**Background**
A pot-plant nursery moves potted plants from a feed belt to a cross belt by hand. It needs a gantry robot that stands over both belts and transfers four pots at a time. Our firm is a small machine builder making twelve of these a year. We have no moulds or dies of our own, and two fitters assemble each machine.

**Goals**
- Carry 8 kg: four wet pots of 2 kg, in one row along the belt.
- Move 1,800 pots an hour. The cross belt needs 2 s to clear a row.
- Handle 10 to 14 cm pots, standing rim to rim, with plants up to 400 mm above the rim.
- Raise pots at least 120 mm off the belt while they cross.
- Let the operator shift the picking height 40 mm up or down.

**Constraints**
- The belts run side by side, 640 mm between centres. Each is 260 mm wide. Belt tops are 910 mm above the floor, frames are 100 mm deep, and the undersides of the rims are at 1,030 mm.
- Room: 2.1 m across the belts, 1.75 m along them, 2.55 m high, supply hoses excluded. Mass up to 250 kg.
- Supply: 400 V three-phase, 500 W for the robot, and air at 6 bar. The controls also house the drive for the cross belt's 0.37 kW motor.
- Greenhouse use: humid air, splashes, soil and fertiliser.
- An emergency stop must cut the drives and hold the pots. The lift may run on by 20 mm at most.
- The line's own fence guards the two faces through which the belts run. The robot guards its ends.
- The floor is uneven; the machine is levelled and anchored on site.

---

**1. What the pots ask for**

1,800 pots an hour in fours is 8 s a cycle. The pots cross 640 mm, and something must then withdraw from them before returning. A hanging pot swings with acceleration: 1.5 m/s² tilts it about 9° (1.5/9.81), 3 m/s² about 17°. I set 1.5 m/s² and 0.72 m/s.

| Move | Time |
|---|---|
| Lift and lower, 150 mm each at 250 mm/s | 1.2 s |
| Cross 640 mm | 1.4 s |
| Withdraw 120 mm | 0.6 s |
| Return 760 mm | 1.5 s |
| Cross belt clears | 2.0 s |
| Total | 6.7 s |

The return is made low, through the place where the pots were set down, so it must wait for the belt.

**2. Holding pots without grippers**

Four pairs of jaws would need four actuators and hoses among the leaves. Five fixed tines make four pockets instead. They pass under the rims, and the pots hang from them when they rise.

- At 140 mm pitch, with tines 10 mm wide at the pots, the gap is 130 mm, which seats a 14 cm rim. The tines slide in the head bar's slot down to 100 mm pitch, leaving 90 mm for 10 cm pots.
- An inner tine carries 20 N. In 9.53 mm stainless 304 its 16 mm shank sags about 0.2 mm. In 3 mm sheet it would sag some 5 mm, since stiffness goes with thickness cubed.
- A slotted strip ties the tines together and stops the pots.

**3. A portal, with the load between its bearings**

A column beside the line would hold 39 kg of carriage, slide and pots at about 680 mm, a moment of 260 N·m. A portal takes that weight down four legs.

It measures 1,500 x 1,360 mm over the legs. Its side opening is 995 mm wide and the belts take 900 mm. The long beams start at 1,870 mm, well above a lifted plant. Legs and main beams are 40 x 80 profile, the rest 40 x 40, all anodised 6063.

The carriage's ball bushes stand at x = 420 and 840 mm, and the pots hang at 782 mm. Their weight therefore falls inside the wheelbase and doesn't tip the carriage.

**4. Traverse guides**

Profiled rails need a flat base along their whole length. Two round shafts span from end to end without one. They are 30 mm with an 18 mm bore, which removes 36% of the weight and 13% of the stiffness. With 191 N at mid-span, each sags 191 x 1,380³ / (48 x 210,000 x 34,600) = 1.4 mm. A solid 25 mm shaft would sag 1.8 times as much. Split supports on the end beams clamp them.

**5. Traverse drive**

There are three working positions: pick, set-down and draw-out. An air cylinder would need a stop for each, so I use a toothed belt with an encoder on the motor. One belt in the middle pulls without twisting the carriage and needs no cross shaft.

- Need: 39 kg x 1.5 m/s² = 59 N, plus seal friction and the rotor's own inertia.
- Available: 1.77 N·m x 10 x 0.92 / 0.051 m = 320 N, from a 0.25 kW brake motor with a 10:1 gearbox.
- Speed: 135 rpm x 320 mm a turn = 0.72 m/s.

A strut along the top props the two ends apart against the belt's pull. Without it, that pull would bow the 1,200 mm end rails inward.

The range is 800 mm: 760 mm of work and 20 mm spare at each end. Stopping from full speed takes 0.72² / (2 x 1.5) = 173 mm, so the slow-down sensors trip 190 mm early. Overtravel sensors follow, then a shock absorber at each end. In a full-speed hit it takes about 15 J from the carriage and the rotor, and 480 N x 20 mm = 10 J from the motor at its peak. Spread over the 20 mm stroke, 25 J take 1.25 kN at best; I reckon with twice that, 2.5 kN. Two rubber buffers would push back with 2 x 130 x 13 = 3.4 kN. A 6.35 mm strike plate on the carriage meets each absorber, whose small head would bend the lips of the beam's slot. The hit sizes the braces. They meet the legs about 1.0 m up, 906 mm below the middle of the long beams at 1,910 mm. If the feet only pivot, each long brace takes 2.5 / 2 x 1,910 / 906 / cos 51° = 4.2 kN.

**6. Lift**

Only two heights are needed, so an air cylinder does it; a screw would add a motor and drive to the carriage. A 125 mm stroke would raise the pots 113 mm after the 12 mm gap under the rims, which is too little. The 150 mm stroke gives 138 mm.

The slide runs on two 20 mm rods with four polymer bushes, 145 mm apart in height. Slide and pots weigh about 17 kg, or 167 N. Their overhang makes about 26 N·m, which at a friction coefficient of 0.2 adds 72 N. A 32 mm cylinder pulls 691 mm² x 0.6 MPa = 415 N. A 25 mm one pulls 247 N, against 239 N needed.

Check valves on both ports shut the air in when the machine stops.

**7. Changing pots**

The uprights slide in their brackets, 45 mm up or down. At the lowest setting their tops are flush with the upper rung. The pot guide follows downward on slotted plates. Tines, stop and guide are all reset with hand keys.

**8. Cabinet, cables and air**

- The 600 x 800 mm cabinet hangs outside the left end. It holds two 0.37 kW inverters (one is for the cross belt's 0.37 kW motor), controller, safety relay, contactors and 24 V supply.
- An energy chain with 75 mm bends carries two air tubes and the cylinder's switch leads. The motor stays on the frame, so no power cable flexes.
- The emergency stop centres the lift valve and starts the inverters' ramps at once. After 0.6 s, the safety relay's delayed contacts remove the inverters' torque and open both contactors, which closes the brake.

**Making, at twelve a year**

- Frame, carriage and slide: profile sawn, drilled in jigs and, where a closed slot takes a nut or mesh, milled open. M8 screws go into the profile's own cores, so the frame needs no welding or straightening.
- Brackets, plates, tines and cabinet: laser-cut and bent where needed. Mild steel and the aluminium end sheet are painted; tines, pot stop and sensor brackets are stainless; the air bracket and the cabinet's mounting plate are galvanised.
- Shaft supports, bush blocks, forks and rod blocks: milled 6061, with plain outlines and jig-drilled holes.
- Idler wheel, pulley washer and spacers: turned from bar.
- Bought: shafts, ball bushes, belt, drive pulley, gearmotor, shock absorbers, cylinder, valves, chain, mesh, feet and electrical units.

**Assembly**

1. Build both end frames, trapping their mesh in the slots; add feet and gussets.
2. Join them with the long beams, rails, side mesh and long braces. Fit the sensor arm, pot guide, end sheet, chain tray and shaft supports.
3. Build carriage and lift on the bench. Run the slide from end to end, then tighten the rear mast and its bush blocks, so that the rods settle parallel.
4. Thread the shafts through the bushes, lower everything onto the supports and clamp the caps.
5. Fit gearmotor and idler, each with its shock absorber. Thread the open-ended belt and clamp it. Fit the strut, and only then tension the belt with the two jack screws (8 mm of take-up). Fit the end sensors.
6. Lay the energy chain, fit the air units and hang the wired cabinet; then run cables and tubes.
7. Level, anchor and test the stop circuit.

For service, the belt comes out without dismantling the carriage, the right end panel unscrews, and each check valve vents by hand.

**Check against the brief**

| Target | Verdict |
|---|---|
| 8 kg | Met: the lift needs 239 N of 415 N |
| 1,800 pots an hour | To be tested: 6.7 s worked out, 8 s allowed |
| 10 to 14 cm pots | Missed, unless the line presents them on pitch and in separate fours; an outer tine would tip a fifth pot standing rim to rim. A gate on the feed belt must hold that pot back; its timing has to be worked out |
| Plants 400 mm above the rim | Met: tops stay below 1,650 mm, under the 1,870 mm beams |
| 120 mm clear of the belt | Met: 138 mm |
| Height shift of 40 mm | Met: 45 mm each way |
| Belts fit through | Met: 28 mm free at the tighter side, 10 mm under the cross belt's frame |
| Room | Met with the cabinet door shut: 1,888 x about 1,565 x 2,290 mm. The open door swings some 550 mm further out and needs free floor there |
| Mass 250 kg | Estimated 195 kg; to be weighed |
| Greenhouse use | Not shown: the guide shafts are chromed, the lift rods stainless and the button boxes IP66, but the cabinet's fan, filter, inlet, main switch, display, hour counter, buttons and beacon, the gearmotor, the valves and the sensors have no splash rating yet, nor have the idler's bearings seals. These must be specified before release |
| Uneven floor | Open: feet and gusset slots let each leg down 7 mm or up 8 mm; the buyer must say how far the floor is out |
| 500 W | To be measured: 42 W at the belt, and a 120 W control supply |
| Emergency stop holds the pots | To be tested: the carriage ramps down at its usual 1.5 m/s², in 0.72 / 1.5 = 0.48 s and 173 mm, before the delayed contacts close the brake at 0.6 s. Closed at once, the brake would grip with 4 N·m x 10 / 0.051 m = 784 N and throw the pots against their stop at up to 784 / 39 = 20 m/s². The lift valve centres without delay, since the lift would run on 250 x 0.6 = 150 mm in that time |
| Lift run-on 20 mm | To be tested: about 15 mm estimated |
| End guards | Missed: the left end is open below 1,170 mm, but for one rail at 330 mm, and has a 45 mm slot at 1,210 mm. A guard must close it down to the feet and let the cabinet's cables through; its openings and floor gap have to be worked out by ISO 13857, and so do the openings of the 50 mm mesh above at both ends, through which an arm can reach the carriage. At the right end a sheet closes the part below 1,053 mm, down to 100 mm above the floor. Such a gap asks for 850 mm to the moving parts, and the tines stay 858 mm above it |

Weak spots:

- The tines need pots standing accurately in their row.
- Pots must arrive from the front, because the sensor arm crosses the feed belt behind the row.
- If the feet only pivot, a full-speed hit on a shock absorber bends each left leg with 1.25 kN x 1.0 m = 1.25 kN·m. The anchored frame is to be tested for it. At the brace's screw, where holes and the opened mesh slot leave a section modulus of about 7.5 cm³, that is 167 MPa, and 6063-T6 may yield at 170 MPa. That is no margin: before release the legs need a stronger section there, or longer braces that meet them lower. Neither is drawn yet. Rubber buffers would bring it to 227 MPa.
- The robot must not run until its own guards close both ends and the line's fence is in place.

The model that follows doesn't have the left end's guard, the safer mesh, the gate and the stronger legs or longer braces yet. Next:

1. Draw the left end's guard and the safer mesh, and test them, the delayed stop and the shock absorbers; release waits for all four.
2. Draw and time the gate, draw the stronger legs or longer braces, and specify the missing splash ratings and seals; release waits for these too.
3. Ask the buyer whether 2.44 m is free for the open cabinet door, against the 2.1 m given. Release waits for the answer, since the door can't open fully without that floor. Ask too how far the floor under the feet is out.

design.py (build123d, millimetres) builds the pieces and their assembly, and ends with product, the parts list, where each made piece names the folder of its shop programs. Its other words: bodies: what moves as one, the first standing still; joins: how the copies of a body hold; joints: a tree, each at 0 in the pose drawn; after: joints that move first; holds_by: the pair that keeps a setting, or hand, or load; stops: copies that meet at the end of a range; couples: gears, screws, belts and cables; cables: drawn only; order: each copy with the way it comes from, and how far; show: about six seconds of the product at work; slings: cloth or cord fast to two bodies; carries: the load of its use; yearly: how many are made in a year; spec: the ratings, loads, sizes and flows of such a product; drives: what moves each axis; tools: tool points with their payload; unit: two parts of one bought reducer or screw. Part 1 of 4:

FILE: design.py
"""Four-head take-out robot: a profile portal with a belt-driven carriage and an air-lifted row of tines."""
import math
from collections import defaultdict
from contextlib import contextmanager
from dataclasses import dataclass, field
from functools import cache

from build123d import *


# Portal
P = 40  # aluminium profile, slot 8
LENGTH, DEPTH, HEIGHT = 1500, 1360, 2220
MID_Y = DEPTH / 2
SPAN_X, SPAN_Y = LENGTH - 2 * P, DEPTH - 4 * P  # between the legs
LEG_FOOT = 80
BAND_Z = 1870  # underside of the long beams
END_BEAM_Z, END_TOP_Z = 1900, 2190  # rails are placed by their middles
LEFT_RAILS_Z = LOW_RAIL_Z, CABINET_RAIL_Z, LEFT_MESH_RAIL_Z = 330, 1190, 1275
ARM_RAIL_Z, RIGHT_MESH_RAIL_Z, FLOOR_RAIL_Z, END_SHEET_FOOT = 1035, 1690, 140, 100
GUARD_X, GUARD_FOOT, GUARD_RAIL_Z, STUB_LENGTH = 445, 750, 780, 510
STRUT_Y, STRUT_Z, STAY_Y, OUTER_POST_FOOT = 620, 2270, 480, 1680
PANEL_FOOT, PANEL_HEIGHT, PANEL_GAP = 1060, 600, 10
BRACE_X, BRACE_LENGTH = 744, 980
SENSOR_ARM_Y, SENSOR_ARM_LENGTH, POT_SENSOR_X = 1040, 330, 1280
HANGERS_Y, HANGER_LENGTH, GUIDE_STUB_LENGTH = (380, 860), 55, 95
GUIDE_PLATE_H, GUIDE_SCREWS, GUIDE_SLOT = 110, 60, 47  # the plates that carry the stubs
MESH_PITCH, MESH_WIRE, MESH_GRIP = 50, 3.5, 11.5
MESH_LAYER = MESH_WIRE / 2 - 0.15  # the two layers of wire sink into each other at the welds
MESH_FACE = MESH_LAYER + MESH_WIRE / 2
SIGN_X, SIGN_Z, SIGN_W, SIGN_H, SIGN_D = 763, 2020, 462, 156, 15
BIN_X, BIN_TOP, BIN_W, BIN_H, BIN_WALL = 210, 1168, 116, 198, 2

# Profile section: the slot takes slot nuts of series 8
SLOT, LIP, SLOT_DEPTH, CORE, SKIN, TAP_DEPTH = 8.2, 4.5, 12.25, 6.8, 1.5, 28
HEAD_PASS, HEAD_SEAT, HEAD_SINK = 13.5, 14, 18.2  # for the head of an M8 cap screw, and of a countersunk one
CORNER_HOLES, NUT_WINDOW = 31.4, 30  # a closed slot has a window over each of its nuts, under the part that the nut holds
LAP_SCREW_L, LAP_WASHER_T = 40, 0.8
CLEAR = {4: 4.5, 5: 5.5, 6: 6.6, 8: 9}
PITCH = {4: 0.7, 5: 0.8, 6: 1, 8: 1.25, 10: 1.5}

# Sheet gauges
THIN, LIGHT, MEDIUM, STOUT, HEAVY, PLATE = 1.52, 2.28, 3.04, 4.76, 6.35, 9.53

# Pivot joints of the braces
PIVOT, PIVOT_BASE, PIVOT_GAP, PIVOT_HOLE, TONGUE_T = 40, 10, 24, 8.5, 23.8

# Traverse
TRAVERSE = (-260, 540)
PICK, DELIVERY, DRAW_OUT = 520, -120, -240  # where the pots are lifted and set down, and where the tines are clear of them
SHAFT_D, SHAFT_BORE, SHAFT_Z, SHAFT_OFFSET, SHAFT_LENGTH = 30, 18, 1982, 400, SPAN_X - 4
SUPPORT_T, SUPPORT_W, CAP_W, CAP_H, CAP_GAP, CAP_SCREWS = 20, 60, 60, 25, 1, 44
# A shock absorber at each end meets the carriage's strike plate 2 mm past the range; its stroke is the 20 mm that are then free
ABSORBER_D, ABSORBER_L, ABSORBER_STROKE, ABSORBER_HEAD, ABSORBER_HOLE, ABSORBER_GAP = 20, 115, 20, 5, 20.5, 2
SLOW_ZONE, SENSOR_ASIDE = 190, 12  # one sensor trips this far before each end of the range and one at it, beside the rod block's screw
BALL_BUSH_H, BALL_BUSH_HOLES, BUSH_PLATE_SCREWS = 30, 58, 100
BACK_BEAM_X, FRONT_BEAM_X, CARRIAGE_WIDTH = 420, 840, 928
CARRIAGE_Z = SHAFT_Z + BALL_BUSH_H + HEAVY + P / 2
SIDE_OFFSET, BRACE_OFFSET, SHORT_BRACE_LENGTH = 275, 305, 360
SHORT_BRACE_RUN = FRONT_BEAM_X - BACK_BEAM_X - P / 2 - PIVOT
LOW_BEAM_Z = CARRIAGE_Z - P / 2 - PIVOT - math.sqrt((SHORT_BRACE_LENGTH + 2 * PIVOT) ** 2 - SHORT_BRACE_RUN ** 2)
TEETH, BELT_PITCH, BELT_W, BELT_BACK, BELT_LAND, BELT_TOOTH = 32, 10, 25, 1, 1, 2.5  # T10
PITCH_R = TEETH * BELT_PITCH / (2 * math.pi)
PULLEY_X, PULLEY_CENTRES, PULLEY_W, PULLEY_HUB, FLANGE_D, FLANGE_T = 104, 1250, 30, 8, 106, 1.5
PULLEY_Z = CARRIAGE_Z + P / 2 + PLATE + BELT_BACK + PITCH_R
CLAMP_X, CLAMP_L, CLAMP_W, CLAMP_T, CLAMP_SCREWS = 140, 160, 50, 15, (110, 34)  # T10 clamp plate, ahead of the back beam
GEAR_RATIO, GEARBOX_D, GEARBOX_L, GEARBOX_BOLTS, SPIGOT_D, OUTPUT_D, OUTPUT_COLLAR = 10, 90, 110, 75, 60, 20, 8
MOTOR_D, MOTOR_L, COWL_L = 122, 150, 110  # IEC 63
GEARBOX_Y = MID_Y + PULLEY_W / 2 + PULLEY_HUB + OUTPUT_COLLAR
IDLER_D, IDLER_BORE, IDLER_WEB_BORE, AXLE_D = 94.8, 27.98, 24, 12  # a press seat for two bearings 6001
BEARING_D, BEARING_W, AXLE_L = 28, 8, 60
CLIP_GROOVE, CLIP_SLOT, CLIP_T = 29.4, 1.3, 1.2  # circlip DIN 472 28
FORK_GAP, FORK_W, FORK_H, FORK_NOSE, FORK_THROAT, FORK_BACK, JACK_SCREWS = 38, 62, 36, 18, 60, 80, 28
WASHER_D, WASHER_T, SPACER_D, WASHER_M6_T = 28, 3, 16, 1.6

# Lift
LIFT = 150
MAST_X, MAST_OFFSET, MAST_FOOT, MAST_LENGTH = BACK_BEAM_X + P, 100, 1550, 555
ROD_X, ROD_D, ROD_SEAT = 525, 20, 25
ROD_BLOCK_W, ROD_BLOCK_H, ROD_BLOCK_BACK, ROD_BLOCK_NOSE = 46, 45, 25, 20
DOWEL_D, DOWEL_L = 6, 16  # two of them clock each rod block on its mast
ARM_X, UPRIGHT_OFFSET, UPRIGHT_LENGTH, RUNGS_Z = 582, 250, 732, (1580, 1725)
BUSH_D, BUSH_L, BUSH_BLOCK_H, BUSH_BLOCK_W, BUSH_BOSS, BUSH_BLOCK_SCREWS = 23, 21.5, 36, 84, 34, 64
BUSH_FLANGE_D, BUSH_FLANGE_T, BUSH_KEEPER = 30, 1.5, 19.5  # a screw and washer keep the sunk flange down
CYLINDER_E, CYLINDER_CAP, CYLINDER_HOLES, CYLINDER_WH, ROD_THREAD = 47, 28, 32.5, 26, 22  # ISO 15552, bore 32
CYLINDER_L = 94 + LIFT
LIFT_SHELF, THIN_NUT, COUPLER_D, COUPLER_L, COUPLER_STUD = 40, 5, 32, 50, 20
SHELF_Z = RUNGS_Z[0] - LIFT_SHELF
CYLINDER_Z = SHELF_Z + HEAVY + COUPLER_L + THIN_NUT + CYLINDER_WH + LIFT
HEAD_Z, HEAD_LENGTH = 1038, 590
HEADS, HEAD_PITCH, TINE_L, TINE_W, TINE_POINT = 4, 140, 260, 10, 12  # the 130 mm gap passes a 14 cm pot and seats its rim
POT_STOPS_X, POT_X = (123, 133, 143), 200  # from the head bar: the stop's three places, and the middle of a pot
LEAST_PITCH, TINE_ROOT, TINE_NECK, SHANK_W, SHANK_END = 100, 30, 50, 16, 150  # the tines are set closer for smaller pots; their roots are wider

# Energy chain
CHAIN_Y, CHAIN_W, CHAIN_H, CHAIN_LINK = 1178, 50, 25, 44
CHAIN_FIXED_X, CHAIN_BEND_X = 600, 1010
CHAIN_LOW_Z, CHAIN_HIGH_Z = BAND_Z + THIN + CHAIN_H / 2, CARRIAGE_Z - P / 2 + STOUT + CHAIN_H / 2  # a packer gives the bend its 75 mm radius
CHAIN_MOVING_X, CHAIN_SCREWS = BACK_BEAM_X + 45, 26
TRAY_X, TRAY_LENGTH, TRAY_W, TRAY_H, TRAY_ARMS_X, TRAY_LANE = 100, 1280, 90, 22, (220, CHAIN_FIXED_X, 1240), 40

# Cabinet
CABINET_W, CABINET_H, CABINET_D, CABINET_RIM = 600, 800, 300, 25
CABINET_Y, CABINET_Z = 1050, 1540
DOOR_D, DOOR_GAP, DOOR_SWING, HINGE_D, HINGE_Z = 18, 2, 207, 10, 300
BUTTON_HOLE, GLAND_HOLE, VENT, VENT_HOLE = 22.5, 20.5, 160, 125
FAN_AT, OUTLET_AT = (187, 1290), (200, 1795)  # from the cabinet's back, and height
NAME_PLATE_AT, COUNTER_AT, SWITCH_AT = (226, 1838), (223, 1671), (195, 1258)
COUNTER_HOLE, DISPLAY_HOLE, SWITCH_SCREWS = (45, 33), (102, 92), 48
BEACON_AT, INLET_AT = (220, 30), (60, 225)  # from the back, and from the middle
EARTH_AT, DOOR_EARTH_AT = (160, 230), (-230, -330)
EARTH_GLAND_AT, *GLANDS_AT = [(60, v) for v in range(170, -71, -40)]
SPARE_GLAND_AT = (110, 150)
DISPLAY_AT, DOOR_BUTTONS_AT, LOCK_AT = (-180, 250), ((-160, 140), (-210, 140)), (250, 0)  # from the door's middle
STANDOFF, STANDOFFS, MOUNT_W, MOUNT_H = 16, (480, 590), 520, 630
DIN_L, SHORT_DIN_L, DIN_SCREW_END = 420, 200, 20
DIN_RAILS, SHORT_DIN_AT, DUCTS, INVERTERS_AT = (240, -12, -240), -110, (140, -165), ((160, -12), (60, -12))  # 70 mm of air above and below the inverters
STATION_X, STATION_W, STATION_D, STATION_LID, STATION_GAP, BUTTON_PITCH = -26, 68, 53, 15, 2, 36
STATIONS = LAMP_BOX, BUTTON_BOX, STOP_BOX = (1802, 250), (1585, 180), (1459, 68)  # middle and height

# Air
AIR_Z, REGULATOR_X, VALVE_X, GUN_Z = 1380, 105, 165, 1215

X, Y, Z = Vector(1, 0, 0), Vector(0, 1, 0), Vector(0, 0, 1)
UP = (Align.CENTER, Align.CENTER, Align.MIN)
DOWN = (Align.CENTER, Align.CENTER, Align.MAX)
CUT = Mode.SUBTRACT


def at(point, z=Z, x=None):
    """A place with its origin at point and its z and x axes as given."""
    return Location(Plane(Vector(point), x_dir=x or (Y if abs(z.X) > 0.9 else X), z_dir=z))


def grid(dx, dy, x=0, y=0):
    return [(x + i * dx / 2, y + j * dy / 2) for i in (-1, 1) for j in (-1, 1)]


def outline(corners):
    """A polygon; a third number rounds that corner."""
    with BuildSketch(mode=Mode.PRIVATE) as sketch:
        with BuildLine():
            Polyline(*[c[:2] for c in corners], close=True)
        make_face()
        for x, y, r in (c for c in corners if len(c) > 2):
            fillet(sketch.vertices().sort_by_distance((x, y, 0))[0], r)
    face = sketch.face()
    return face if face.normal_at().Z > 0 else -face


def box_corners(x0, x1, y0, y1, r=3):
    return [(x0, y0, r), (x1, y0, r), (x1, y1, r), (x0, y1, r)]


def turned(points):
    """A solid of revolution about z, from (radius, z) points."""
    with BuildPart(mode=Mode.PRIVATE) as part:
        revolve(Plane.XZ * outline(points), axis=Axis.Z)
    return part.part


@dataclass(frozen=True)
class Bore:
    """A hole drilled in a jig: plain, sunk, tapped or reamed."""
    start: tuple
    along: tuple
    d: float
    depth: float
    kind: str = "plain"

    @property
    def pilot(self):
        return round(self.d - PITCH[self.d] + 0.01, 1)

    @property
    def pilot_depth(self):
        return self.depth + 5 * PITCH[self.d]


@cache
def drilled_room(d, depth, kind):
    """What a bore takes away, along z."""
    r = d / 2
    if kind == "sunk":
        return turned([(0, 0), (HEAD_SINK / 2, 0), (r, HEAD_SINK / 2 - r), (r, depth), (0, depth)])
    if kind != "tap":
        return turned([(0, 0), (r, 0), (r, depth), (0, depth)])
    bore = Bore((0, 0, 0), (0, 0, 1), d, depth, kind)
    pilot, end = bore.pilot / 2, bore.pilot_depth
    return turned([(0, 0), (r, 0), (r, depth), (pilot, depth), (pilot, end - 0.6 * pilot), (0, end)])


def bored(part, bores):
    with BuildPart(mode=Mode.PRIVATE) as result:
        add(part)
        if bores:
            add([at(b.start, Vector(b.along)) * drilled_room(b.d, b.depth, b.kind) for b in bores], mode=CUT)
    return result.part


# ---------------------------------------------------------------- aluminium profiles

@cache
def section(kind):
    """40x40, 40x80, or 40x80 closed, whose wide faces carry a skin over their slots."""
    face, under, floor = P / 2, P / 2 - LIP, P / 2 - SLOT_DEPTH
    cores = [0] if kind == "40x40" else [-P / 2, P / 2]

    def slot(mouth):
        half = [(SLOT / 2, mouth), (SLOT / 2, under), (7.25, under), (7.25, 18.2), (11.5, 18.2), (11.5, 12.9), (6.6, floor)]
        return outline(half + [(-x, y) for x, y in half[::-1]])

    with BuildSketch(mode=Mode.PRIVATE) as sketch:
        RectangleRounded(P * len(cores), P, 4)
        for x in cores:
            with Locations((x, 0)):
                Circle(CORE / 2, mode=CUT)
            for turn in (0, 180):
                add(Pos(x, 0) * Rot(0, 0, turn) * slot(face - SKIN if "closed" in kind else face + 1), mode=CUT)
        for x, turn in ((cores[0], 90), (cores[-1], -90)):
            add(Pos(x, 0) * Rot(0, 0, turn) * slot(face + 1), mode=CUT)
        with GridLocations(CORNER_HOLES + P * (len(cores) - 1), CORNER_HOLES, 2, 2):
            Circle(2.8, mode=CUT)
        if len(cores) > 1:
            half = [(6.8, -18.2), (6.8, -11.8), (SLOT_DEPTH, -6.6), (SLOT_DEPTH, 6.6), (6.8, 11.8), (6.8, 18.2)]
            add(outline(half + [(-x, -y) for x, y in half]), mode=CUT)
    return sketch.face()


@dataclass
class Profile:
    """A sawn length of profile along z. Its bores and windows come from the joints that it takes part in."""
    kind: str
    length: float
    bores: list = field(default_factory=list)
    windows: list = field(default_factory=list)  # middle and length, on a wide face

    def solid(self):
        with BuildPart() as part:
            extrude(section(self.kind), amount=self.length)
            for middle, length in self.windows:
                with BuildSketch(Plane(middle, x_dir=Z, z_dir=Y)):
                    SlotOverall(length, SLOT)
                extrude(amount=SKIN + 1, both=True, mode=CUT)
        return bored(part.part, self.bores)


SQUARE, WIDE, CLOSED = "40x40", "40x80", "40x80 closed"
PROFILES = {
    "Front left leg": Profile(CLOSED, HEIGHT - LEG_FOOT),
    "Rear left leg": Profile(CLOSED, HEIGHT - LEG_FOOT),
    "Front right leg": Profile(CLOSED, HEIGHT - LEG_FOOT),
    "Rear right leg": Profile(CLOSED, HEIGHT - LEG_FOOT),
    "Long beam": Profile(CLOSED, SPAN_X),
    "End beam": Profile(WIDE, SPAN_Y),
    "End rail": Profile(SQUARE, SPAN_Y),
    "Arm rail": Profile(SQUARE, SPAN_Y),
    "Band top rail": Profile(SQUARE, SPAN_X),
    "Band lower rail": Profile(SQUARE, SPAN_X),
    "Rear band rail": Profile(SQUARE, LENGTH - GUARD_X - 1.5 * P),
    "Guard post": Profile(SQUARE, BAND_Z - GUARD_FOOT),
    "Rear guard post": Profile(SQUARE, HEIGHT - P - GUARD_FOOT),
    "Guard foot rail": Profile(SQUARE, GUARD_X - 1.5 * P),
    "Conveyor stub": Profile(SQUARE, STUB_LENGTH),
    "Long brace": Profile(SQUARE, BRACE_LENGTH),
    "Panel rail": Profile(SQUARE, SPAN_Y - 2 * PANEL_GAP - 2 * P),
    "Panel stile": Profile(SQUARE, PANEL_HEIGHT),
    "Outer post": Profile(SQUARE, HEIGHT - OUTER_POST_FOOT),
    "Left strut post": Profile(SQUARE, STRUT_Z + P / 2 - END_BEAM_Z),
    "Right strut post": Profile(SQUARE, STRUT_Z + P - RIGHT_MESH_RAIL_Z),
    "Stay post": Profile(SQUARE, HEIGHT + P - RIGHT_MESH_RAIL_Z),
    "Strut": Profile(SQUARE, LENGTH),
    "Sensor arm": Profile(SQUARE, SENSOR_ARM_LENGTH),
    "Guide hanger": Profile(SQUARE, HANGER_LENGTH),
    "Guide stub": Profile(SQUARE, GUIDE_STUB_LENGTH),
    "Carriage back beam": Profile(SQUARE, CARRIAGE_WIDTH),
    "Carriage front beam": Profile(SQUARE, CARRIAGE_WIDTH),
    "Carriage side": Profile(SQUARE, FRONT_BEAM_X - BACK_BEAM_X - P),
    "Carriage low beam": Profile(SQUARE, 2 * BRACE_OFFSET + P),
    "Short brace": Profile(SQUARE, SHORT_BRACE_LENGTH),
    "Mast": Profile(SQUARE, MAST_LENGTH),
    "Upright": Profile(SQUARE, UPRIGHT_LENGTH),
    "Rung": Profile(SQUARE, 2 * UPRIGHT_OFFSET - P),
    "Head bar": Profile(SQUARE, HEAD_LENGTH),
}


def make_front_left_leg():
    return PROFILES["Front left leg"].solid()


def make_rear_left_leg():
    return PROFILES["Rear left leg"].solid()


def make_front_right_leg():
    return PROFILES["Front right leg"].solid()


def make_rear_right_leg():
    return PROFILES["Rear right leg"].solid()


def make_long_beam():
    return PROFILES["Long beam"].solid()


def make_end_beam():
    return PROFILES["End beam"].solid()


def make_end_rail():
    return PROFILES["End rail"].solid()


def make_arm_rail():
    return PROFILES["Arm rail"].solid()


def make_band_top_rail():
    return PROFILES["Band top rail"].solid()


def make_band_lower_rail():
    return PROFILES["Band lower rail"].solid()


def make_rear_band_rail():
    return PROFILES["Rear band rail"].solid()


def make_guard_post():
    return PROFILES["Guard post"].solid()


def make_rear_guard_post():
    return PROFILES["Rear guard post"].solid()


def make_guard_foot_rail():
    return PROFILES["Guard foot rail"].solid()


def make_conveyor_stub():
    return PROFILES["Conveyor stub"].solid()


def make_long_brace():
    return PROFILES["Long brace"].solid()


def make_panel_rail():
    return PROFILES["Panel rail"].solid()


def make_panel_stile():
    return PROFILES["Panel stile"].solid()


def make_outer_post():
    return PROFILES["Outer post"].solid()


def make_left_strut_post():
    return PROFILES["Left strut post"].solid()


def make_right_strut_post():
    return PROFILES["Right strut post"].solid()


def make_stay_post():
    return PROFILES["Stay post"].solid()


def make_strut():
    return PROFILES["Strut"].solid()


def make_sensor_arm():
    return PROFILES["Sensor arm"].solid()


def make_guide_hanger():
    return PROFILES["Guide hanger"].solid()


def make_guide_stub():
    return PROFILES["Guide stub"].solid()


def make_carriage_back_beam():
    return PROFILES["Carriage back beam"].solid()


def make_carriage_front_beam():
    return PROFILES["Carriage front beam"].solid()


def make_carriage_side():
    return PROFILES["Carriage side"].solid()


def make_carriage_low_beam():
    return PROFILES["Carriage low beam"].solid()


def make_short_brace():
    return PROFILES["Short brace"].solid()


def make_mast():
    return PROFILES["Mast"].solid()


def make_upright():
    return PROFILES["Upright"].solid()


def make_rung():
    return PROFILES["Rung"].solid()


def make_head_bar():
    return PROFILES["Head bar"].solid()


# ---------------------------------------------------------------- sheet metal

@dataclass
class Wall:
    """A flat wall of a sheet piece. A fold (a, b, wall) stands up at 90 degrees on the left of the line a to b;
    its own x runs from a to b, and its y is the height over this wall's underside."""
    corners: list
    holes: list = ()  # x, y, diameter
    slots: list = ()  # x, y, width, length along x
    windows: list = ()  # x, y, width, height
    drilled: list = ()  # x, y, diameter
    taps: list = ()  # x, y, thread
    folds: list = ()

    def face(self):
        with BuildSketch(mode=Mode.PRIVATE) as sketch:
            add(outline(self.corners))
            for x, y, d in self.holes:
                with Locations((x, y)):
                    Circle(d / 2, mode=CUT)
            for x, y, w, length in self.slots:
                with Locations((x, y)):
                    SlotOverall(length, w, mode=CUT)
            for x, y, w, h in self.windows:
                with Locations((x, y)):
                    RectangleRounded(w, h, 1, mode=CUT)
        return sketch.face()


def fold_line(a, b):
    """The frame of a fold: x from a to b, y toward the flange."""
    return at(a, Z, (Vector(b) - Vector(a)).normalized())


BEND_R = {THIN: 1.6, MEDIUM: 3.2, STOUT: 5, HEAVY: 8}
BEND = {t: t + r for t, r in BEND_R.items()}  # outside radius


@dataclass
class Sheet:
    t: float
    base: Wall

    def walls(self, wall=None, place=Location()):
        wall = wall or self.base
        yield place, wall
        for a, b, flange in wall.folds:
            yield from self.walls(flange, place * fold_line(a, b) * Pos(0, BEND[self.t], 0) * Rot(90, 0, 0))

    def bores(self):
        return [Bore(tuple((place * Pos(x, y, 0)).position), tuple(Plane(place).z_dir), d, self.t + (2 * PITCH[d] if kind == "tap" else 0), kind)
                for place, wall in self.walls() for kind, holes in (("plain", wall.drilled), ("tap", wall.taps)) for x, y, d in holes]

    def seats(self, place, d):
        """The middle of each hole or slot of size d on the underside, and the way through the sheet."""
        return [((place * on * Pos(h[0], h[1], 0)).position, Plane(place * on).z_dir)
                for on, wall in self.walls() for h in (*wall.holes, *wall.slots, *wall.drilled, *wall.taps) if h[2] == d]

    def solid(self):
        with BuildPart() as part:
            for place, wall in self.walls():
                extrude(place * wall.face(), amount=self.t)
                for a, b, _ in wall.folds:
                    line = Plane(place * fold_line(a, b))
                    edge = outline([(0, 0), (math.dist(a, b), 0), (math.dist(a, b), self.t), (0, self.t)])
                    revolve(line.location * Rot(90, 0, 0) * edge, Axis(line.origin + line.z_dir * BEND[self.t], line.x_dir), 90)
                with Locations(place):
                    for x, y, d in (*wall.drilled, *wall.taps):
                        with Locations((x, y)):
                            Cylinder(d / 2, self.t, align=UP, mode=CUT)
        return part.part


def flange(t, width, height, r=3, **features):
    return Wall([(0, BEND[t]), (width, BEND[t]), (width, height, r), (0, height, r)], **features)


def sized(points, d):
    return [(x, y, d) for x, y in points]


def pan(width, height, deep, relief=1.5, **features):
    """A thin sheet with all four edges folded up."""
    w, h = width / 2 - BEND[THIN], height / 2 - BEND[THIN]
    edges = [((relief - w, h), (w - relief, h)), ((w, h - relief), (w, relief - h)), ((w - relief, -h), (relief - w, -h)), ((-w, relief - h), (-w, h - relief))]
    return Sheet(THIN, Wall([c for a, b in edges for c in (a, b, (math.copysign(w - relief, b[0]), math.copysign(h - relief, b[1])))],
                            folds=[(a, b, flange(THIN, math.dist(a, b), deep, 1)) for a, b in edges], **features))


GUSSET_H, GUSSET_TOE, GUSSET_BOLTS = 210, 105, 32
FOOT_GUSSET = Sheet(STOUT, Wall(
    [(BEND[STOUT], 25), (70, BEND[STOUT]), (GUSSET_H, BEND[STOUT]), (GUSSET_H, 22), (22, GUSSET_TOE), (BEND[STOUT], GUSSET_TOE)],
    folds=[((GUSSET_H, BEND[STOUT]), (70, BEND[STOUT]), flange(STOUT, GUSSET_H - 70, 50, 5, slots=[(x, GUSSET_BOLTS, 9, 25) for x in (35, 100)])),
           ((BEND[STOUT], 25), (BEND[STOUT], GUSSET_TOE), flange(STOUT, GUSSET_TOE - 25, 54, 5, holes=[(50, GUSSET_BOLTS, 13)]))]))  # M12 floor anchor

# Motor bracket and idler plate reach from the end beam to the top rail
WALL_SCREWS = (END_BEAM_Z + P / 2 - PULLEY_Z, END_TOP_Z - PULLEY_Z)
WALL_LOW, WALL_HIGH, MOTOR_AXIS = -220, 90, PULLEY_X - P
ABSORBER_V = CARRIAGE_Z - PULLEY_Z  # the shock absorbers' height on both plates
GEARBOX_SCREWS = grid(GEARBOX_BOLTS * math.sqrt(0.5), GEARBOX_BOLTS * math.sqrt(0.5))
MOTOR_BRACKET = Sheet(HEAVY, Wall(
    [(-100, WALL_LOW, 6), (-BEND[HEAVY], WALL_LOW), (-BEND[HEAVY], WALL_HIGH), (-100, WALL_HIGH, 6)],
    holes=[(x, y, 9) for x in (-42, -82) for y in WALL_SCREWS] + [(MID_Y - GEARBOX_Y, ABSORBER_V, ABSORBER_HOLE)],
    folds=[((-BEND[HEAVY], WALL_HIGH), (-BEND[HEAVY], WALL_LOW), Wall(
        [(0, BEND[HEAVY]), (WALL_HIGH - WALL_LOW, BEND[HEAVY]), (WALL_HIGH - WALL_LOW, 42, 6), (134, 62, 10), (134, 110, 15), (50, 110, 15), (0, 50, 6)],  # cut back where the carriage comes
        holes=[(WALL_HIGH, MOTOR_AXIS, SPIGOT_D + 0.3)], drilled=[(WALL_HIGH + x, MOTOR_AXIS + y, 6.6) for x, y in GEARBOX_SCREWS]))]))
IDLER_PLATE = Sheet(PLATE, Wall(
    box_corners(-45, 45, WALL_LOW, WALL_HIGH, 6), drilled=[(x, y, 9) for x in (-28, 28) for y in WALL_SCREWS] + [(s * JACK_SCREWS / 2, 0, 8.5) for s in (-1, 1)],
    holes=[(0, ABSORBER_V, ABSORBER_HOLE)]))
STRIKE_PLATE = Sheet(HEAVY, Wall(box_corners(-32, 32, -18, 18), holes=[(s * 20, 0, 9) for s in (-1, 1)]))  # it bridges the slot of the carriage's beam

BUSH_PLATE_HOLES = sized(grid(BALL_BUSH_HOLES, BALL_BUSH_HOLES), 8.5) + [(0, s * BUSH_PLATE_SCREWS / 2, 9) for s in (-1, 1)]
BUSH_PLATE = Sheet(HEAVY, Wall(box_corners(-42, 42, -64, 64, 6), holes=BUSH_PLATE_HOLES))
CHAIN_SHELF = CHAIN_Y - MID_Y - SHAFT_OFFSET
CHAIN_PLATE = Sheet(HEAVY, Wall(
    [(-42, -64, 6), (42, -64, 6), (42, 50, 6), (65, 64, 6), (65, CHAIN_SHELF + 28, 6), (20, CHAIN_SHELF + 28, 6), (-42, 64, 6)],
    holes=BUSH_PLATE_HOLES, taps=[(CHAIN_MOVING_X - BACK_BEAM_X, CHAIN_SHELF + s * CHAIN_SCREWS / 2, 5) for s in (-1, 1)]))
CHAIN_PACKER = Sheet(STOUT, Wall(box_corners(-15, 15, -CHAIN_W / 2, CHAIN_W / 2), holes=[(0, s * CHAIN_SCREWS / 2, 5.5) for s in (-1, 1)]))
BELT_PLATE = Sheet(PLATE, Wall(
    [(-18, -47, 6), (20, -47, 6), (55, -30, 10), (CLAMP_X + CLAMP_L / 2, -30, 6), (CLAMP_X + CLAMP_L / 2, 30, 6), (55, 30, 10), (20, 47, 6), (-18, 47, 6)],
    drilled=[(0, -32, 9), (0, 32, 9)], taps=sized(grid(*CLAMP_SCREWS, CLAMP_X), 8)))

CYLINDER_REACH, ROD_REACH = ROD_X - BACK_BEAM_X - P / 2, ARM_X - P / 2 - ROD_X
CYLINDER_BRACKET = Sheet(HEAVY, Wall(
    [(BEND[HEAVY], -50), (45, -50), (CYLINDER_REACH + 28, -30, 6), (CYLINDER_REACH + 28, 30, 6), (45, 50), (BEND[HEAVY], 50)],
    holes=[(CYLINDER_REACH, 0, 30.3)], drilled=sized(grid(CYLINDER_HOLES, CYLINDER_HOLES, CYLINDER_REACH), 6.6),
    folds=[((BEND[HEAVY], -50), (BEND[HEAVY], 50), flange(HEAVY, 100, CYLINDER_Z - LOW_BEAM_Z + 18, 6, holes=[(x, CYLINDER_Z - LOW_BEAM_Z, 9) for x in (18, 82)]))]))
LIFT_BRACKET = Sheet(HEAVY, Wall(
    [(BEND[HEAVY], -40), (ROD_REACH + 22, -40, 12), (ROD_REACH + 22, 40, 12), (BEND[HEAVY], 40)], holes=[(ROD_REACH, 0, 11)],
    folds=[((BEND[HEAVY], -40), (BEND[HEAVY], 40), flange(HEAVY, 80, LIFT_SHELF + 17, 6, holes=[(x, LIFT_SHELF, 9) for x in (15, 65)]))]))

TINE_TIP = TINE_L - P / 2
TINE_SIDE = [(-P / 2, TINE_ROOT / 2, 2), (P / 2, TINE_ROOT / 2, 10), (TINE_NECK, SHANK_W / 2, 30), (SHANK_END, SHANK_W / 2, 30), (SHANK_END + 20, TINE_W / 2, 30),
             (TINE_TIP - TINE_POINT, TINE_W / 2, 20), (TINE_TIP, 2.5, 2)]
TINE = Sheet(PLATE, Wall([(x, -y, r) for x, y, r in TINE_SIDE] + TINE_SIDE[::-1], drilled=[(0, 0, 6.6)], taps=[(x, 0, 5) for x in POT_STOPS_X]))
TINES_Y = [(k - HEADS / 2) * HEAD_PITCH for k in range(HEADS + 1)]
NARROWING = 1 - LEAST_PITCH / HEAD_PITCH
POT_STOP = Sheet(MEDIUM, Wall(box_corners(-HEAD_LENGTH / 2, HEAD_LENGTH / 2, -11, 11),
                              slots=[(y * (1 - NARROWING / 2), 0, 5.5, abs(y) * NARROWING + 8) for y in TINES_Y]))

STRIP_SCREWS, SIGN_SCREWS = 100, 132  # the bin's and the sign's
SIGN = pan(SIGN_W, SIGN_H, SIGN_D, holes=[(0, s * SIGN_SCREWS / 2, 5.5) for s in (-1, 1)])
MESH_STRIP = Sheet(HEAVY, Wall(box_corners(-10, 10, -75, 75), taps=[(0, s * y / 2, 5) for y in (STRIP_SCREWS, SIGN_SCREWS) for s in (-1, 1)]))
PANEL_PLATE = Sheet(MEDIUM, Wall(box_corners(-20, P + PANEL_GAP + 20, -20, 20), holes=[(0, 0, 9), (P + PANEL_GAP, 0, 9)]))
END_SHEET = Sheet(LIGHT, Wall(  # from the middle of the right end, and by height
    box_corners(P - MID_Y, MID_Y - P, END_SHEET_FOOT, ARM_RAIL_Z + 18),
    holes=sized([(s * (MID_Y - 1.5 * P), z) for s in (-1, 1) for z in (300, 650)] + [(y, z) for y in (-400, 0, 400) for z in (FLOOR_RAIL_Z, ARM_RAIL_Z)], 9)))
GUIDE_PLATE = Sheet(MEDIUM, Wall(box_corners(-P / 2, GUIDE_PLATE_H - P / 2, -P / 2, P / 2), holes=[(0, 0, CLEAR[8])], slots=[(GUIDE_SCREWS, 0, CLEAR[8], GUIDE_SLOT)]))
POT_GUIDE = Sheet(HEAVY, Wall(box_corners(-20, 620, -19, 19, 5)))
POT_GUIDE_BORES = [Bore((y - HANGERS_Y[0], 0, HEAVY), (0, 0, -1), CLEAR[8], HEAVY, "sunk") for y in HANGERS_Y]  # the pots slide over the screws

TRAY_SIDE = CHAIN_W / 2 + 5
TRAY_EDGES = (BEND[THIN] - TRAY_SIDE, TRAY_W - TRAY_SIDE - BEND[THIN])
CHAIN_TRAY = Sheet(THIN, Wall(
    [(0, TRAY_EDGES[0]), (TRAY_LENGTH, TRAY_EDGES[0]), (TRAY_LENGTH, TRAY_EDGES[1]), (0, TRAY_EDGES[1])],
    holes=[(x - TRAY_X, TRAY_LANE, 6) for x in TRAY_ARMS_X] + [(CHAIN_FIXED_X - TRAY_X, s * CHAIN_SCREWS / 2, 5.5) for s in (-1, 1)],
    folds=[((TRAY_LENGTH, TRAY_EDGES[0]), (0, TRAY_EDGES[0]), flange(THIN, TRAY_LENGTH, TRAY_H)), ((0, TRAY_EDGES[1]), (TRAY_LENGTH, TRAY_EDGES[1]), flange(THIN, TRAY_LENGTH, TRAY_H))]))
TRAY_REACH = DEPTH - 1.5 * P - CHAIN_Y
TRAY_ARM = Sheet(HEAVY, Wall([(-15, -TRAY_SIDE, 5), (15, -TRAY_SIDE, 5), (32, TRAY_REACH + 16, 5), (-32, TRAY_REACH + 16, 5)],
                             holes=[(-15, TRAY_REACH, 9), (15, TRAY_REACH, 9)], taps=[(0, y, 5) for y in (-CHAIN_SCREWS / 2, CHAIN_SCREWS / 2, TRAY_LANE)]))

SENSOR_DROP, SENSOR_REACH = 80, STRUT_Y - P / 2 - (MID_Y - MAST_OFFSET) + SENSOR_ASIDE
SENSOR_BRACKET = Sheet(MEDIUM, Wall(
    [(-16, BEND[MEDIUM]), (16, BEND[MEDIUM]), (16, SENSOR_DROP + 15, 3), (-16, SENSOR_DROP + 15, 3)], holes=[(0, SENSOR_DROP, 9)],
    folds=[((16, BEND[MEDIUM]), (-16, BEND[MEDIUM]), flange(MEDIUM, 32, SENSOR_REACH + 16, holes=[(16, SENSOR_REACH, 12.5)]))]))

AIR_BACK, REGULATOR_SCREWS, VALVE_SCREWS, CLINCH_HOLE = 28, 28, 24, 5.4  # the last for clinch nuts M4
AIR_BRACKET = Sheet(MEDIUM, Wall(
    [(-16, -50, 3), (AIR_BACK - BEND[MEDIUM], -50), (AIR_BACK - BEND[MEDIUM], 50), (-16, 50, 3)], holes=[(0, -32, 9), (0, 32, 9)],
    folds=[((AIR_BACK - BEND[MEDIUM], 50), (AIR_BACK - BEND[MEDIUM], -50), flange(
        MEDIUM, 100, 150, holes=[(50, REGULATOR_X - P + s * REGULATOR_SCREWS / 2, 5.5) for s in (-1, 1)],
        drilled=[(50 + s * VALVE_SCREWS / 2, VALVE_X - P, CLINCH_HOLE) for s in (-1, 1)]))]))

HOOK_W, HOOK_L, HOOK_LIP = 22, 38, 16
GUN_HOOK = Sheet(MEDIUM, Wall(
    [(x, y) for x, y, _ in box_corners(-HOOK_W / 2, HOOK_W / 2, BEND[MEDIUM] - HOOK_L, -BEND[MEDIUM])],
    folds=[((HOOK_W / 2, BEND[MEDIUM] - HOOK_L), (-HOOK_W / 2, BEND[MEDIUM] - HOOK_L), flange(MEDIUM, HOOK_W, HOOK_LIP)),
           ((-HOOK_W / 2, -BEND[MEDIUM]), (HOOK_W / 2, -BEND[MEDIUM]), flange(MEDIUM, HOOK_W, 42, holes=[(HOOK_W / 2, 30, 9)]))]))

STATION_SCREWS = [(STATION_X, z + s * (h / 2 - 12)) for z, h in STATIONS for s in (-1, 1)]
BUTTON_PLATE = Sheet(MEDIUM, Wall(  # in the portal's x and z
    box_corners(STATION_X - STATION_W / 2, P - 4, 1420, 1930), holes=sized(STATION_SCREWS, 4.5) + [(P / 2, 1500, 9), (P / 2, 1820, 9)]))

# Cabinet: the shell's back is its base, seen from the door; its x points to the portal's front
SHELL_W, SHELL_H, SHELL_D = CABINET_W / 2 - BEND[THIN], CABINET_H / 2 - THIN, CABINET_D - BEND[THIN]
CABINET_BOLTS = [(x, z - CABINET_Z) for x in (250, -190) for z in (CABINET_RAIL_Z, END_BEAM_Z - P / 2)]


def cabinet_side(way, windows, holes=()):
    """A side wall with its rim. Features are given from the back and by their height; way is 1 if its x runs upward."""
    spot = lambda deep, z, *size: (SHELL_H + way * (z - CABINET_Z), deep, *size)
    return Wall([(0, BEND[THIN]), (2 * SHELL_H, BEND[THIN]), (2 * SHELL_H, SHELL_D), (0, SHELL_D)],
                windows=[spot(*w) for w in windows], holes=[spot(*h) for h in holes],
                folds=[((0, SHELL_D), (2 * SHELL_H, SHELL_D), flange(THIN, 2 * SHELL_H, CABINET_RIM, 1))])


SEAM = 0.2  # root gap of a weld


def cabinet_lid(holes, windows=()):
    """Roof or floor: it covers the shell's edge, and its rim folds in between the shell's rims. The slit beside the fold is welded shut with the seams."""
    w, inner, r = CABINET_W / 2, CABINET_W / 2 - CABINET_RIM - SEAM, BEND[THIN]
    half = [(0, w, r), (CABINET_D, w, r), (CABINET_D, inner + 2 * SEAM), (SHELL_D, inner + 2 * SEAM), (SHELL_D, inner)]
    return Sheet(THIN, Wall(half + [(c[0], -c[1], *c[2:]) for c in half[::-1]], holes=holes, windows=windows,
                            folds=[((SHELL_D, inner), (SHELL_D, -inner), flange(THIN, 2 * inner, CABINET_RIM, SEAM))]))


CABINET_SHELL = Sheet(THIN, Wall(
    [(x, y) for x, y, _ in box_corners(-SHELL_W, SHELL_W, -SHELL_H, SHELL_H)], holes=sized(CABINET_BOLTS, 9), drilled=sized(grid(*STANDOFFS), 8.7),
    folds=[((SHELL_W, SHELL_H), (SHELL_W, -SHELL_H), cabinet_side(-1, [(*FAN_AT, VENT_HOLE, VENT_HOLE), (*COUNTER_AT, *COUNTER_HOLE[::-1])])),
           ((-SHELL_W, -SHELL_H), (-SHELL_W, SHELL_H), cabinet_side(1, [(*OUTLET_AT, VENT_HOLE, VENT_HOLE)], [(*SWITCH_AT, 12)] + sized(grid(SWITCH_SCREWS, SWITCH_SCREWS, *SWITCH_AT), 4.5)))]))
INLET_HOLE, INLET_SCREWS = 52, 52
CABINET_ROOF = cabinet_lid([(*BEACON_AT, BUTTON_HOLE)])
CABINET_FLOOR = cabinet_lid(sized((EARTH_GLAND_AT, *GLANDS_AT, SPARE_GLAND_AT), GLAND_HOLE) + [(*INLET_AT, INLET_HOLE)] + sized(grid(INLET_SCREWS, INLET_SCREWS, *INLET_AT), 4.5))
CABINET_DOOR = pan(CABINET_W, CABINET_H, DOOR_D, holes=sized((*DOOR_BUTTONS_AT, LOCK_AT), BUTTON_HOLE), windows=[(*DISPLAY_AT, *DISPLAY_HOLE)])
RAILS = (("DIN rail", 0, DIN_RAILS[0], DIN_L), ("Short DIN rail", SHORT_DIN_AT, DIN_RAILS[1], SHORT_DIN_L), ("DIN rail", 0, DIN_RAILS[2], DIN_L))
INVERTER_SCREWS = (-76, 76)


def din_screws(length, x=0, y=0):
    return [(x + s * (length / 2 - DIN_SCREW_END), y) for s in (-1, 1)]


# Where the screws stand on the mounting plate, and how thick the foot under each is
FEET = [(*spot, 1) for _, x, y, length in RAILS for spot in din_screws(length, x, y)] + [(*spot, 1.5) for y in DUCTS for spot in din_screws(DIN_L, 0, y)]
FEET += [(x, y + v, 3) for x, y in INVERTERS_AT for v in INVERTER_SCREWS]
MOUNTING_PLATE = Sheet(LIGHT, Wall(
    box_corners(-MOUNT_W / 2, MOUNT_W / 2, -MOUNT_H / 2, MOUNT_H / 2), holes=sized(grid(*STANDOFFS), 7), drilled=[(x, y, CLINCH_HOLE) for x, y, _ in FEET]))
NAME_PLATE = Sheet(THIN, Wall(box_corners(-52, 52, -28, 28, 2)))


def make_foot_gusset():
    return FOOT_GUSSET.solid()


def make_motor_bracket():
    return MOTOR_BRACKET.solid()


def make_idler_plate():
    return IDLER_PLATE.solid()


def make_strike_plate():
    return STRIKE_PLATE.solid()


def make_bush_plate():
    return BUSH_PLATE.solid()


def make_chain_plate():
    return CHAIN_PLATE.solid()


def make_chain_packer():
    return CHAIN_PACKER.solid()


def make_belt_plate():
    return BELT_PLATE.solid()


def make_cylinder_bracket():
    return CYLINDER_BRACKET.solid()


def make_lift_bracket():
    return LIFT_BRACKET.solid()


def make_tine():
    return TINE.solid()


def make_pot_stop():
    return POT_STOP.solid()


def make_sign():
    return SIGN.solid()


def make_mesh_strip():
    return MESH_STRIP.solid()


def make_panel_plate():
    return PANEL_PLATE.solid()


def make_end_sheet():
    return END_SHEET.solid()


def make_guide_plate():
    return GUIDE_PLATE.solid()


def make_pot_guide():
    return bored(POT_GUIDE.solid(), POT_GUIDE_BORES)


def make_chain_tray():
    return CHAIN_TRAY.solid()


def make_tray_arm():
    return TRAY_ARM.solid()


def make_sensor_bracket():
    return SENSOR_BRACKET.solid()


def make_air_bracket():
    return AIR_BRACKET.solid()


def make_gun_hook():
    return GUN_HOOK.solid()


def make_button_plate():
    return BUTTON_PLATE.solid()


def make_cabinet_shell():
    return CABINET_SHELL.solid()


def make_cabinet_roof():
    return CABINET_ROOF.solid()


def make_cabinet_floor():
    return CABINET_FLOOR.solid()


def make_cabinet_door():
    return CABINET_DOOR.solid()


def make_mounting_plate():
    return MOUNTING_PLATE.solid()


def make_name_plate():
    return NAME_PLATE.solid()


# ---------------------------------------------------------------- milled pieces

EDGE = 0.5  # lead-in


def mouth(part, d):
    """The top edge of the bore of diameter d."""
    return part.edges().filter_by(GeomType.CIRCLE).filter_by(lambda edge: math.isclose(edge.radius, d / 2)).sort_by(Axis.Z)[-1]


def pivot_face():
    """The side of a pivot fork or tongue: it seats on y = 0."""
    with BuildSketch(mode=Mode.PRIVATE) as sketch:
        Rectangle(P, PIVOT, align=(Align.CENTER, Align.MIN))
        with Locations((0, PIVOT)):
            Circle(P / 2)
            Circle(PIVOT_HOLE / 2, mode=CUT)
    return sketch.face()


PIVOT_FORK_BORES = [Bore((0, 0, P / 2), (0, 1, 0), CLEAR[8], PIVOT_BASE + 1)]
PIVOT_TONGUE_BORES = [Bore((0, 0, P / 2), (0, 1, 0), 8, 25, "tap")]
TONGUE_SHOULDER = (P - TONGUE_T) / 2


def make_pivot_tongue():
    """Its foot covers the whole face of the profile, and is screwed from the far side."""
    with BuildPart() as part:
        extrude(pivot_face(), amount=P)
        with Locations((0, PIVOT_BASE, 0), (0, PIVOT_BASE, P)):
            Box(2 * P, 2 * PIVOT, 2 * TONGUE_SHOULDER, align=(Align.CENTER, Align.MIN, Align.CENTER), mode=CUT)
    return bored(part.part, PIVOT_TONGUE_BORES)


def make_pivot_fork():
    with BuildPart() as part:
        extrude(pivot_face(), amount=P)
        with Locations((0, PIVOT_BASE, P / 2)):
            Box(2 * P, 2 * PIVOT, PIVOT_GAP, align=(Align.CENTER, Align.MIN, Align.CENTER), mode=CUT)
    return bored(part.part, PIVOT_FORK_BORES)


SUPPORT_SCREWS = [END_BEAM_Z + s * P / 2 - SHAFT_Z for s in (-1, 1)]
SUPPORT_BORES = [Bore((s * CAP_SCREWS / 2, -CAP_GAP / 2, SUPPORT_T / 2), (0, -1, 0), 6, 17, "tap") for s in (-1, 1)]
CAP_BORES = [Bore((s * CAP_SCREWS / 2, CAP_GAP / 2 + CAP_H, SUPPORT_T / 2), (0, -1, 0), 6.6, CAP_H) for s in (-1, 1)]


def support_face():
    """The lower half of a split shaft seat; the shaft's axis is the origin."""
    foot = SUPPORT_SCREWS[0] - 16
    with BuildSketch(mode=Mode.PRIVATE) as sketch:
        add(outline([(-22, foot, 5), (22, foot, 5), (SUPPORT_W / 2, -35, 10), (SUPPORT_W / 2, -CAP_GAP / 2, 2), (-SUPPORT_W / 2, -CAP_GAP / 2, 2), (-SUPPORT_W / 2, -35, 10)]))
        Circle(SHAFT_D / 2, mode=CUT)
        with Locations(*[(0, y) for y in SUPPORT_SCREWS]):
            Circle(4.5, mode=CUT)
    return sketch.face()


def cap_face():
    with BuildSketch(mode=Mode.PRIVATE) as sketch:
        add(outline(box_corners(-CAP_W / 2, CAP_W / 2, CAP_GAP / 2, CAP_GAP / 2 + CAP_H, 2)))
        Circle(SHAFT_D / 2, mode=CUT)
    return sketch.face()


def make_shaft_support():
    with BuildPart() as part:
        extrude(support_face(), amount=SUPPORT_T)
    return bored(part.part, SUPPORT_BORES)


def make_shaft_cap():
    with BuildPart() as part:
        extrude(cap_face(), amount=SUPPORT_T)
    return bored(part.part, CAP_BORES)


ROD_ARM = ROD_X - MAST_X
ROD_BLOCK_GRIP = 28
DOWELS = [(s * CORNER_HOLES / 2, s * CORNER_HOLES / 2) for s in (-1, 1)]  # in two of the mast's corner holes, which are reamed
DOWEL_HOLE = DOWEL_L / 2 + 2
ROD_BLOCK_BORES = [Bore((ROD_ARM + ROD_BLOCK_NOSE, 0, ROD_BLOCK_H - ROD_SEAT / 2), (-1, 0, 0), 6, ROD_BLOCK_NOSE - ROD_D / 2 + 2, "tap")]


def rod_block_face():
    with BuildSketch(mode=Mode.PRIVATE) as sketch:
        add(outline(box_corners(-ROD_BLOCK_BACK, ROD_ARM + ROD_BLOCK_NOSE, -ROD_BLOCK_W / 2, ROD_BLOCK_W / 2, 4)))
        Circle(4.5, mode=CUT)
    return sketch.face()


def make_rod_block():
    """The mast stands on its top face, and the lift rod in a blind seat beside it."""
    with BuildPart() as part:
        extrude(rod_block_face(), amount=ROD_BLOCK_H)
        with Locations((ROD_ARM, 0, ROD_BLOCK_H)):
            Cylinder(ROD_D / 2, ROD_SEAT, align=DOWN, mode=CUT)
        chamfer(mouth(part, ROD_D), EDGE)
        with Locations(*[(x, y, ROD_BLOCK_H) for x, y in DOWELS]):
            Cylinder(DOWEL_D / 2, DOWEL_HOLE, align=DOWN, mode=CUT)
        Cylinder(HEAD_SEAT / 2, ROD_BLOCK_H - ROD_BLOCK_GRIP, align=UP, mode=CUT)
    return bored(part.part, ROD_BLOCK_BORES)


BUSH_BLOCK_BASE, BUSH_RECESS = 10, BUSH_FLANGE_D + 0.5
BUSH_BLOCK_BORES = [Bore((ROD_REACH, s * BUSH_BLOCK_SCREWS / 2, BUSH_BLOCK_H / 2), (-1, 0, 0), 9, BUSH_BLOCK_BASE) for s in (-1, 1)]
BUSH_BLOCK_BORES += [Bore((BUSH_KEEPER, 0, BUSH_BLOCK_H), (0, 0, -1), 6, 13, "tap")]


def bush_block_face():
    """The lift rod's axis is the origin; the foot seats on a rung."""
    half = [(ROD_REACH, BUSH_BLOCK_W / 2, 2), (ROD_REACH - BUSH_BLOCK_BASE, BUSH_BLOCK_W / 2, 2), (ROD_REACH - BUSH_BLOCK_BASE, BUSH_BOSS / 2, 7.5), (-BUSH_BOSS / 2, BUSH_BOSS / 2, 12)]
    with BuildSketch(mode=Mode.PRIVATE) as sketch:
        add(outline(half + [(x, -y, r) for x, y, r in half[::-1]]))
        Circle(BUSH_D / 2, mode=CUT)
    return sketch.face()


def make_bush_block():
    with BuildPart() as part:
        extrude(bush_block_face(), amount=BUSH_BLOCK_H)
        with Locations((0, 0, BUSH_BLOCK_H)):
            Cylinder(BUSH_RECESS / 2, BUSH_FLANGE_T, align=DOWN, mode=CUT)
        chamfer(mouth(part, BUSH_D), EDGE)
    return bored(part.part, BUSH_BLOCK_BORES)


IDLER_FORK_BORES = [Bore((0, -FORK_W / 2, FORK_H / 2), (0, 1, 0), AXLE_D, FORK_W, "ream"),
                    Bore((0, (FORK_W + FORK_GAP) / 4, FORK_H), (0, 0, -1), 6, (FORK_H - AXLE_D) / 2 + 3, "tap"),
                    *[Bore((FORK_BACK, s * JACK_SCREWS / 2, FORK_H / 2), (-1, 0, 0), 8, FORK_BACK - FORK_THROAT + 10, "tap") for s in (-1, 1)]]


def idler_fork_face():
    half = [(FORK_BACK, FORK_W / 2, 5), (-FORK_NOSE, FORK_W / 2, 3), (-FORK_NOSE, FORK_GAP / 2, 1), (FORK_THROAT, FORK_GAP / 2, 10.5)]
    return outline(half + [(x, -y, r) for x, y, r in half[::-1]])


def make_idler_fork():
    with BuildPart() as part:
        extrude(idler_fork_face(), amount=FORK_H)
    return bored(part.part, IDLER_FORK_BORES)

# ---------------------------------------------------------------- turned pieces

IDLER_SEAT = PULLEY_W / 2 + BEARING_W
CLIP_Z = PULLEY_W / 2 + BEARING_W + 0.1
IDLER_SPACER_L = FORK_GAP / 2 - BEARING_W - 0.1
# outside diameter, bore, length
PULLEY_WASHER, IDLER_SPACER = (WASHER_D, 6.6, WASHER_T), (SPACER_D, AXLE_D + 0.2, IDLER_SPACER_L)
MESH_SPACER = (10, CLEAR[5], 2 * MESH_FACE - 0.1)  # just thinner than the mesh, which the screws then clamp
SIGN_SPACER = (*MESH_SPACER[:2], MESH_SPACER[2] + SIGN_D - THIN)


def sleeve(d, bore, length):
    r = d / 2
    return turned([(bore / 2, 0), (r - EDGE, 0), (r, EDGE), (r, length - EDGE), (r - EDGE, length), (bore / 2, length)])


def make_pulley_washer():
    return sleeve(*PULLEY_WASHER)


def make_idler_spacer():
    return sleeve(*IDLER_SPACER)


def make_mesh_spacer():
    return sleeve(*MESH_SPACER)


def make_sign_spacer():
    return sleeve(*SIGN_SPACER)


def make_idler_wheel():
    """A flanged wheel on which the belt's teeth run; both bearings go in from the top, and a circlip follows them."""
    rim, tread, seat = FLANGE_D / 2, IDLER_D / 2, IDLER_BORE / 2
    return turned([(IDLER_WEB_BORE / 2, 0), (rim, 0), (rim, FLANGE_T), (tread, FLANGE_T), (tread, PULLEY_W - FLANGE_T), (rim, PULLEY_W - FLANGE_T), (rim, PULLEY_W),
                   (seat + EDGE, PULLEY_W), (seat, PULLEY_W - EDGE), (seat, CLIP_Z + CLIP_SLOT), (CLIP_GROOVE / 2, CLIP_Z + CLIP_SLOT), (CLIP_GROOVE / 2, CLIP_Z), (seat, CLIP_Z),
                   (seat, PULLEY_W - IDLER_SEAT), (IDLER_WEB_BORE / 2, PULLEY_W - IDLER_SEAT)])


# ---------------------------------------------------------------- bought: fasteners

HEADS_CAP = {4: 7, 5: 8.5, 6: 10, 8: 13}
HEADS_BUTTON = {4: (7.6, 2.2, 2.5), 5: (9.5, 2.75, 3), 6: (10.5, 3.3, 4), 8: (14, 4.4, 5)}
HEADS_HEX = {8: (13, 5.3)}
KEYS = {4: 3, 5: 4, 6: 5, 8: 6}


def hexagon(flats, height, z=0):
    with BuildPart(mode=Mode.PRIVATE) as part:
        with BuildSketch(Plane.XY.offset(z)):
            RegularPolygon(flats / 2, 6, major_radius=False)
        extrude(amount=height)
    return part.part


def make_cap_screw(d, length):
    head = HEADS_CAP[d] / 2
    with BuildPart() as part:
        add(turned([(0, -length), (d / 2 - 0.5, -length), (d / 2, 0.5 - length), (d / 2, 0), (head, 0), (head, 0.9 * d), (0.9 * head, d), (0, d)]))
        add(hexagon(KEYS[d], d, 0.45 * d), mode=CUT)
    return part.part


def make_lap_screw():
    """A cap screw with a captive serrated washer, no wider than its head."""
    with BuildPart() as part:
        with Locations((0, 0, LAP_WASHER_T)):
            add(make_cap_screw(8, LAP_SCREW_L))
        Cylinder(HEADS_CAP[8] / 2, LAP_WASHER_T, align=UP)
    return part.part


def make_sunk_screw(d, length):
    head = 1.12 * d
    with BuildPart() as part:
        add(turned([(0, -length), (d / 2 - 0.8, -length), (d / 2, 0.8 - length), (d / 2, d / 2 - head), (head, 0), (0, 0)]))
        add(hexagon(HEADS_BUTTON[d][2], -0.44 * d), mode=CUT)
    return part.part


def make_dowel():
    return sleeve(DOWEL_D, 0, DOWEL_L)


def make_button_screw(d, length):
    head, high, key = HEADS_BUTTON[d]
    with BuildPart() as part:
        add(turned([(0, -length), (d / 2 - 0.5, -length), (d / 2, 0.5 - length), (d / 2, 0), (head / 2, 0), (head / 2, 0.15 * high), (0.42 * head, 0.55 * high), (0.24 * head, high), (0, high)]))
        add(hexagon(key, d, 0.4 * high), mode=CUT)
    return part.part


def make_hex_screw(d, length):
    flats, high = HEADS_HEX[d]
    with BuildPart() as part:
        add(turned([(0, -length), (d / 2 - 0.6, -length), (d / 2, 0.6 - length), (d / 2, 0), (0, 0)]))
        add(hexagon(flats, high))
    return part.part


def make_set_screw(d, length):
    with BuildPart() as part:
        add(turned([(0, -length), (d / 2 - 0.6, -length), (d / 2, 0.6 - length), (d / 2, 0), (0, 0)]))
        add(hexagon(d / 2, -d / 2), mode=CUT)
    return part.part


def make_nut(d, flats, height):
    with BuildPart() as part:
        add(hexagon(flats, height))
        Cylinder(d / 2, height, align=UP, mode=CUT)
    return part.part


def make_lock_nut():
    with BuildPart() as part:
        add(hexagon(13, 6.8))
        Cylinder(6, 9.2, align=UP)
        Cylinder(4, 9.2, align=UP, mode=CUT)
    return part.part


def make_ring(bore, outside, height):
    return turned([(bore / 2, 0), (outside / 2, 0), (outside / 2, height), (bore / 2, height)])


def make_clinch_nut():
    """Its shank lies in the sheet, below z = 0."""
    return turned([(2, -0.9), (CLINCH_HOLE / 2, -0.9), (CLINCH_HOLE / 2, 0), (3.95, 0), (3.95, 2), (2, 2)])


LUG_T, LUG_END, CONTACT_WASHER_T = 1, (24, 0, 2.8), 1.4


def make_earth_lug():
    """Crimp ring M6; the wire leaves along x."""
    with BuildPart() as part:
        with BuildSketch():
            Circle(6)
            Rectangle(14, 4.8, align=(Align.MIN, Align.CENTER))
            Circle(3.2, mode=CUT)
        extrude(amount=LUG_T)
        with Locations(at(LUG_END, -X)):
            Cylinder(3.3, 12, align=UP)
    return part.part


def make_idler_circlip():
    r = CLIP_GROOVE / 2
    with BuildPart() as part:
        with BuildSketch():
            Circle(r)
            with Locations((0, -0.6)):
                Circle(r - 2.3, mode=CUT)
            with Locations((-4.7, -11.2), (4.7, -11.2)):
                Circle(2.2)
                Circle(1, mode=CUT)
            Rectangle(5.4, 2 * r, align=(Align.CENTER, Align.MAX), mode=CUT)
        extrude(amount=CLIP_T)
    return part.part


NUT_L, NUT_END = 22, 8
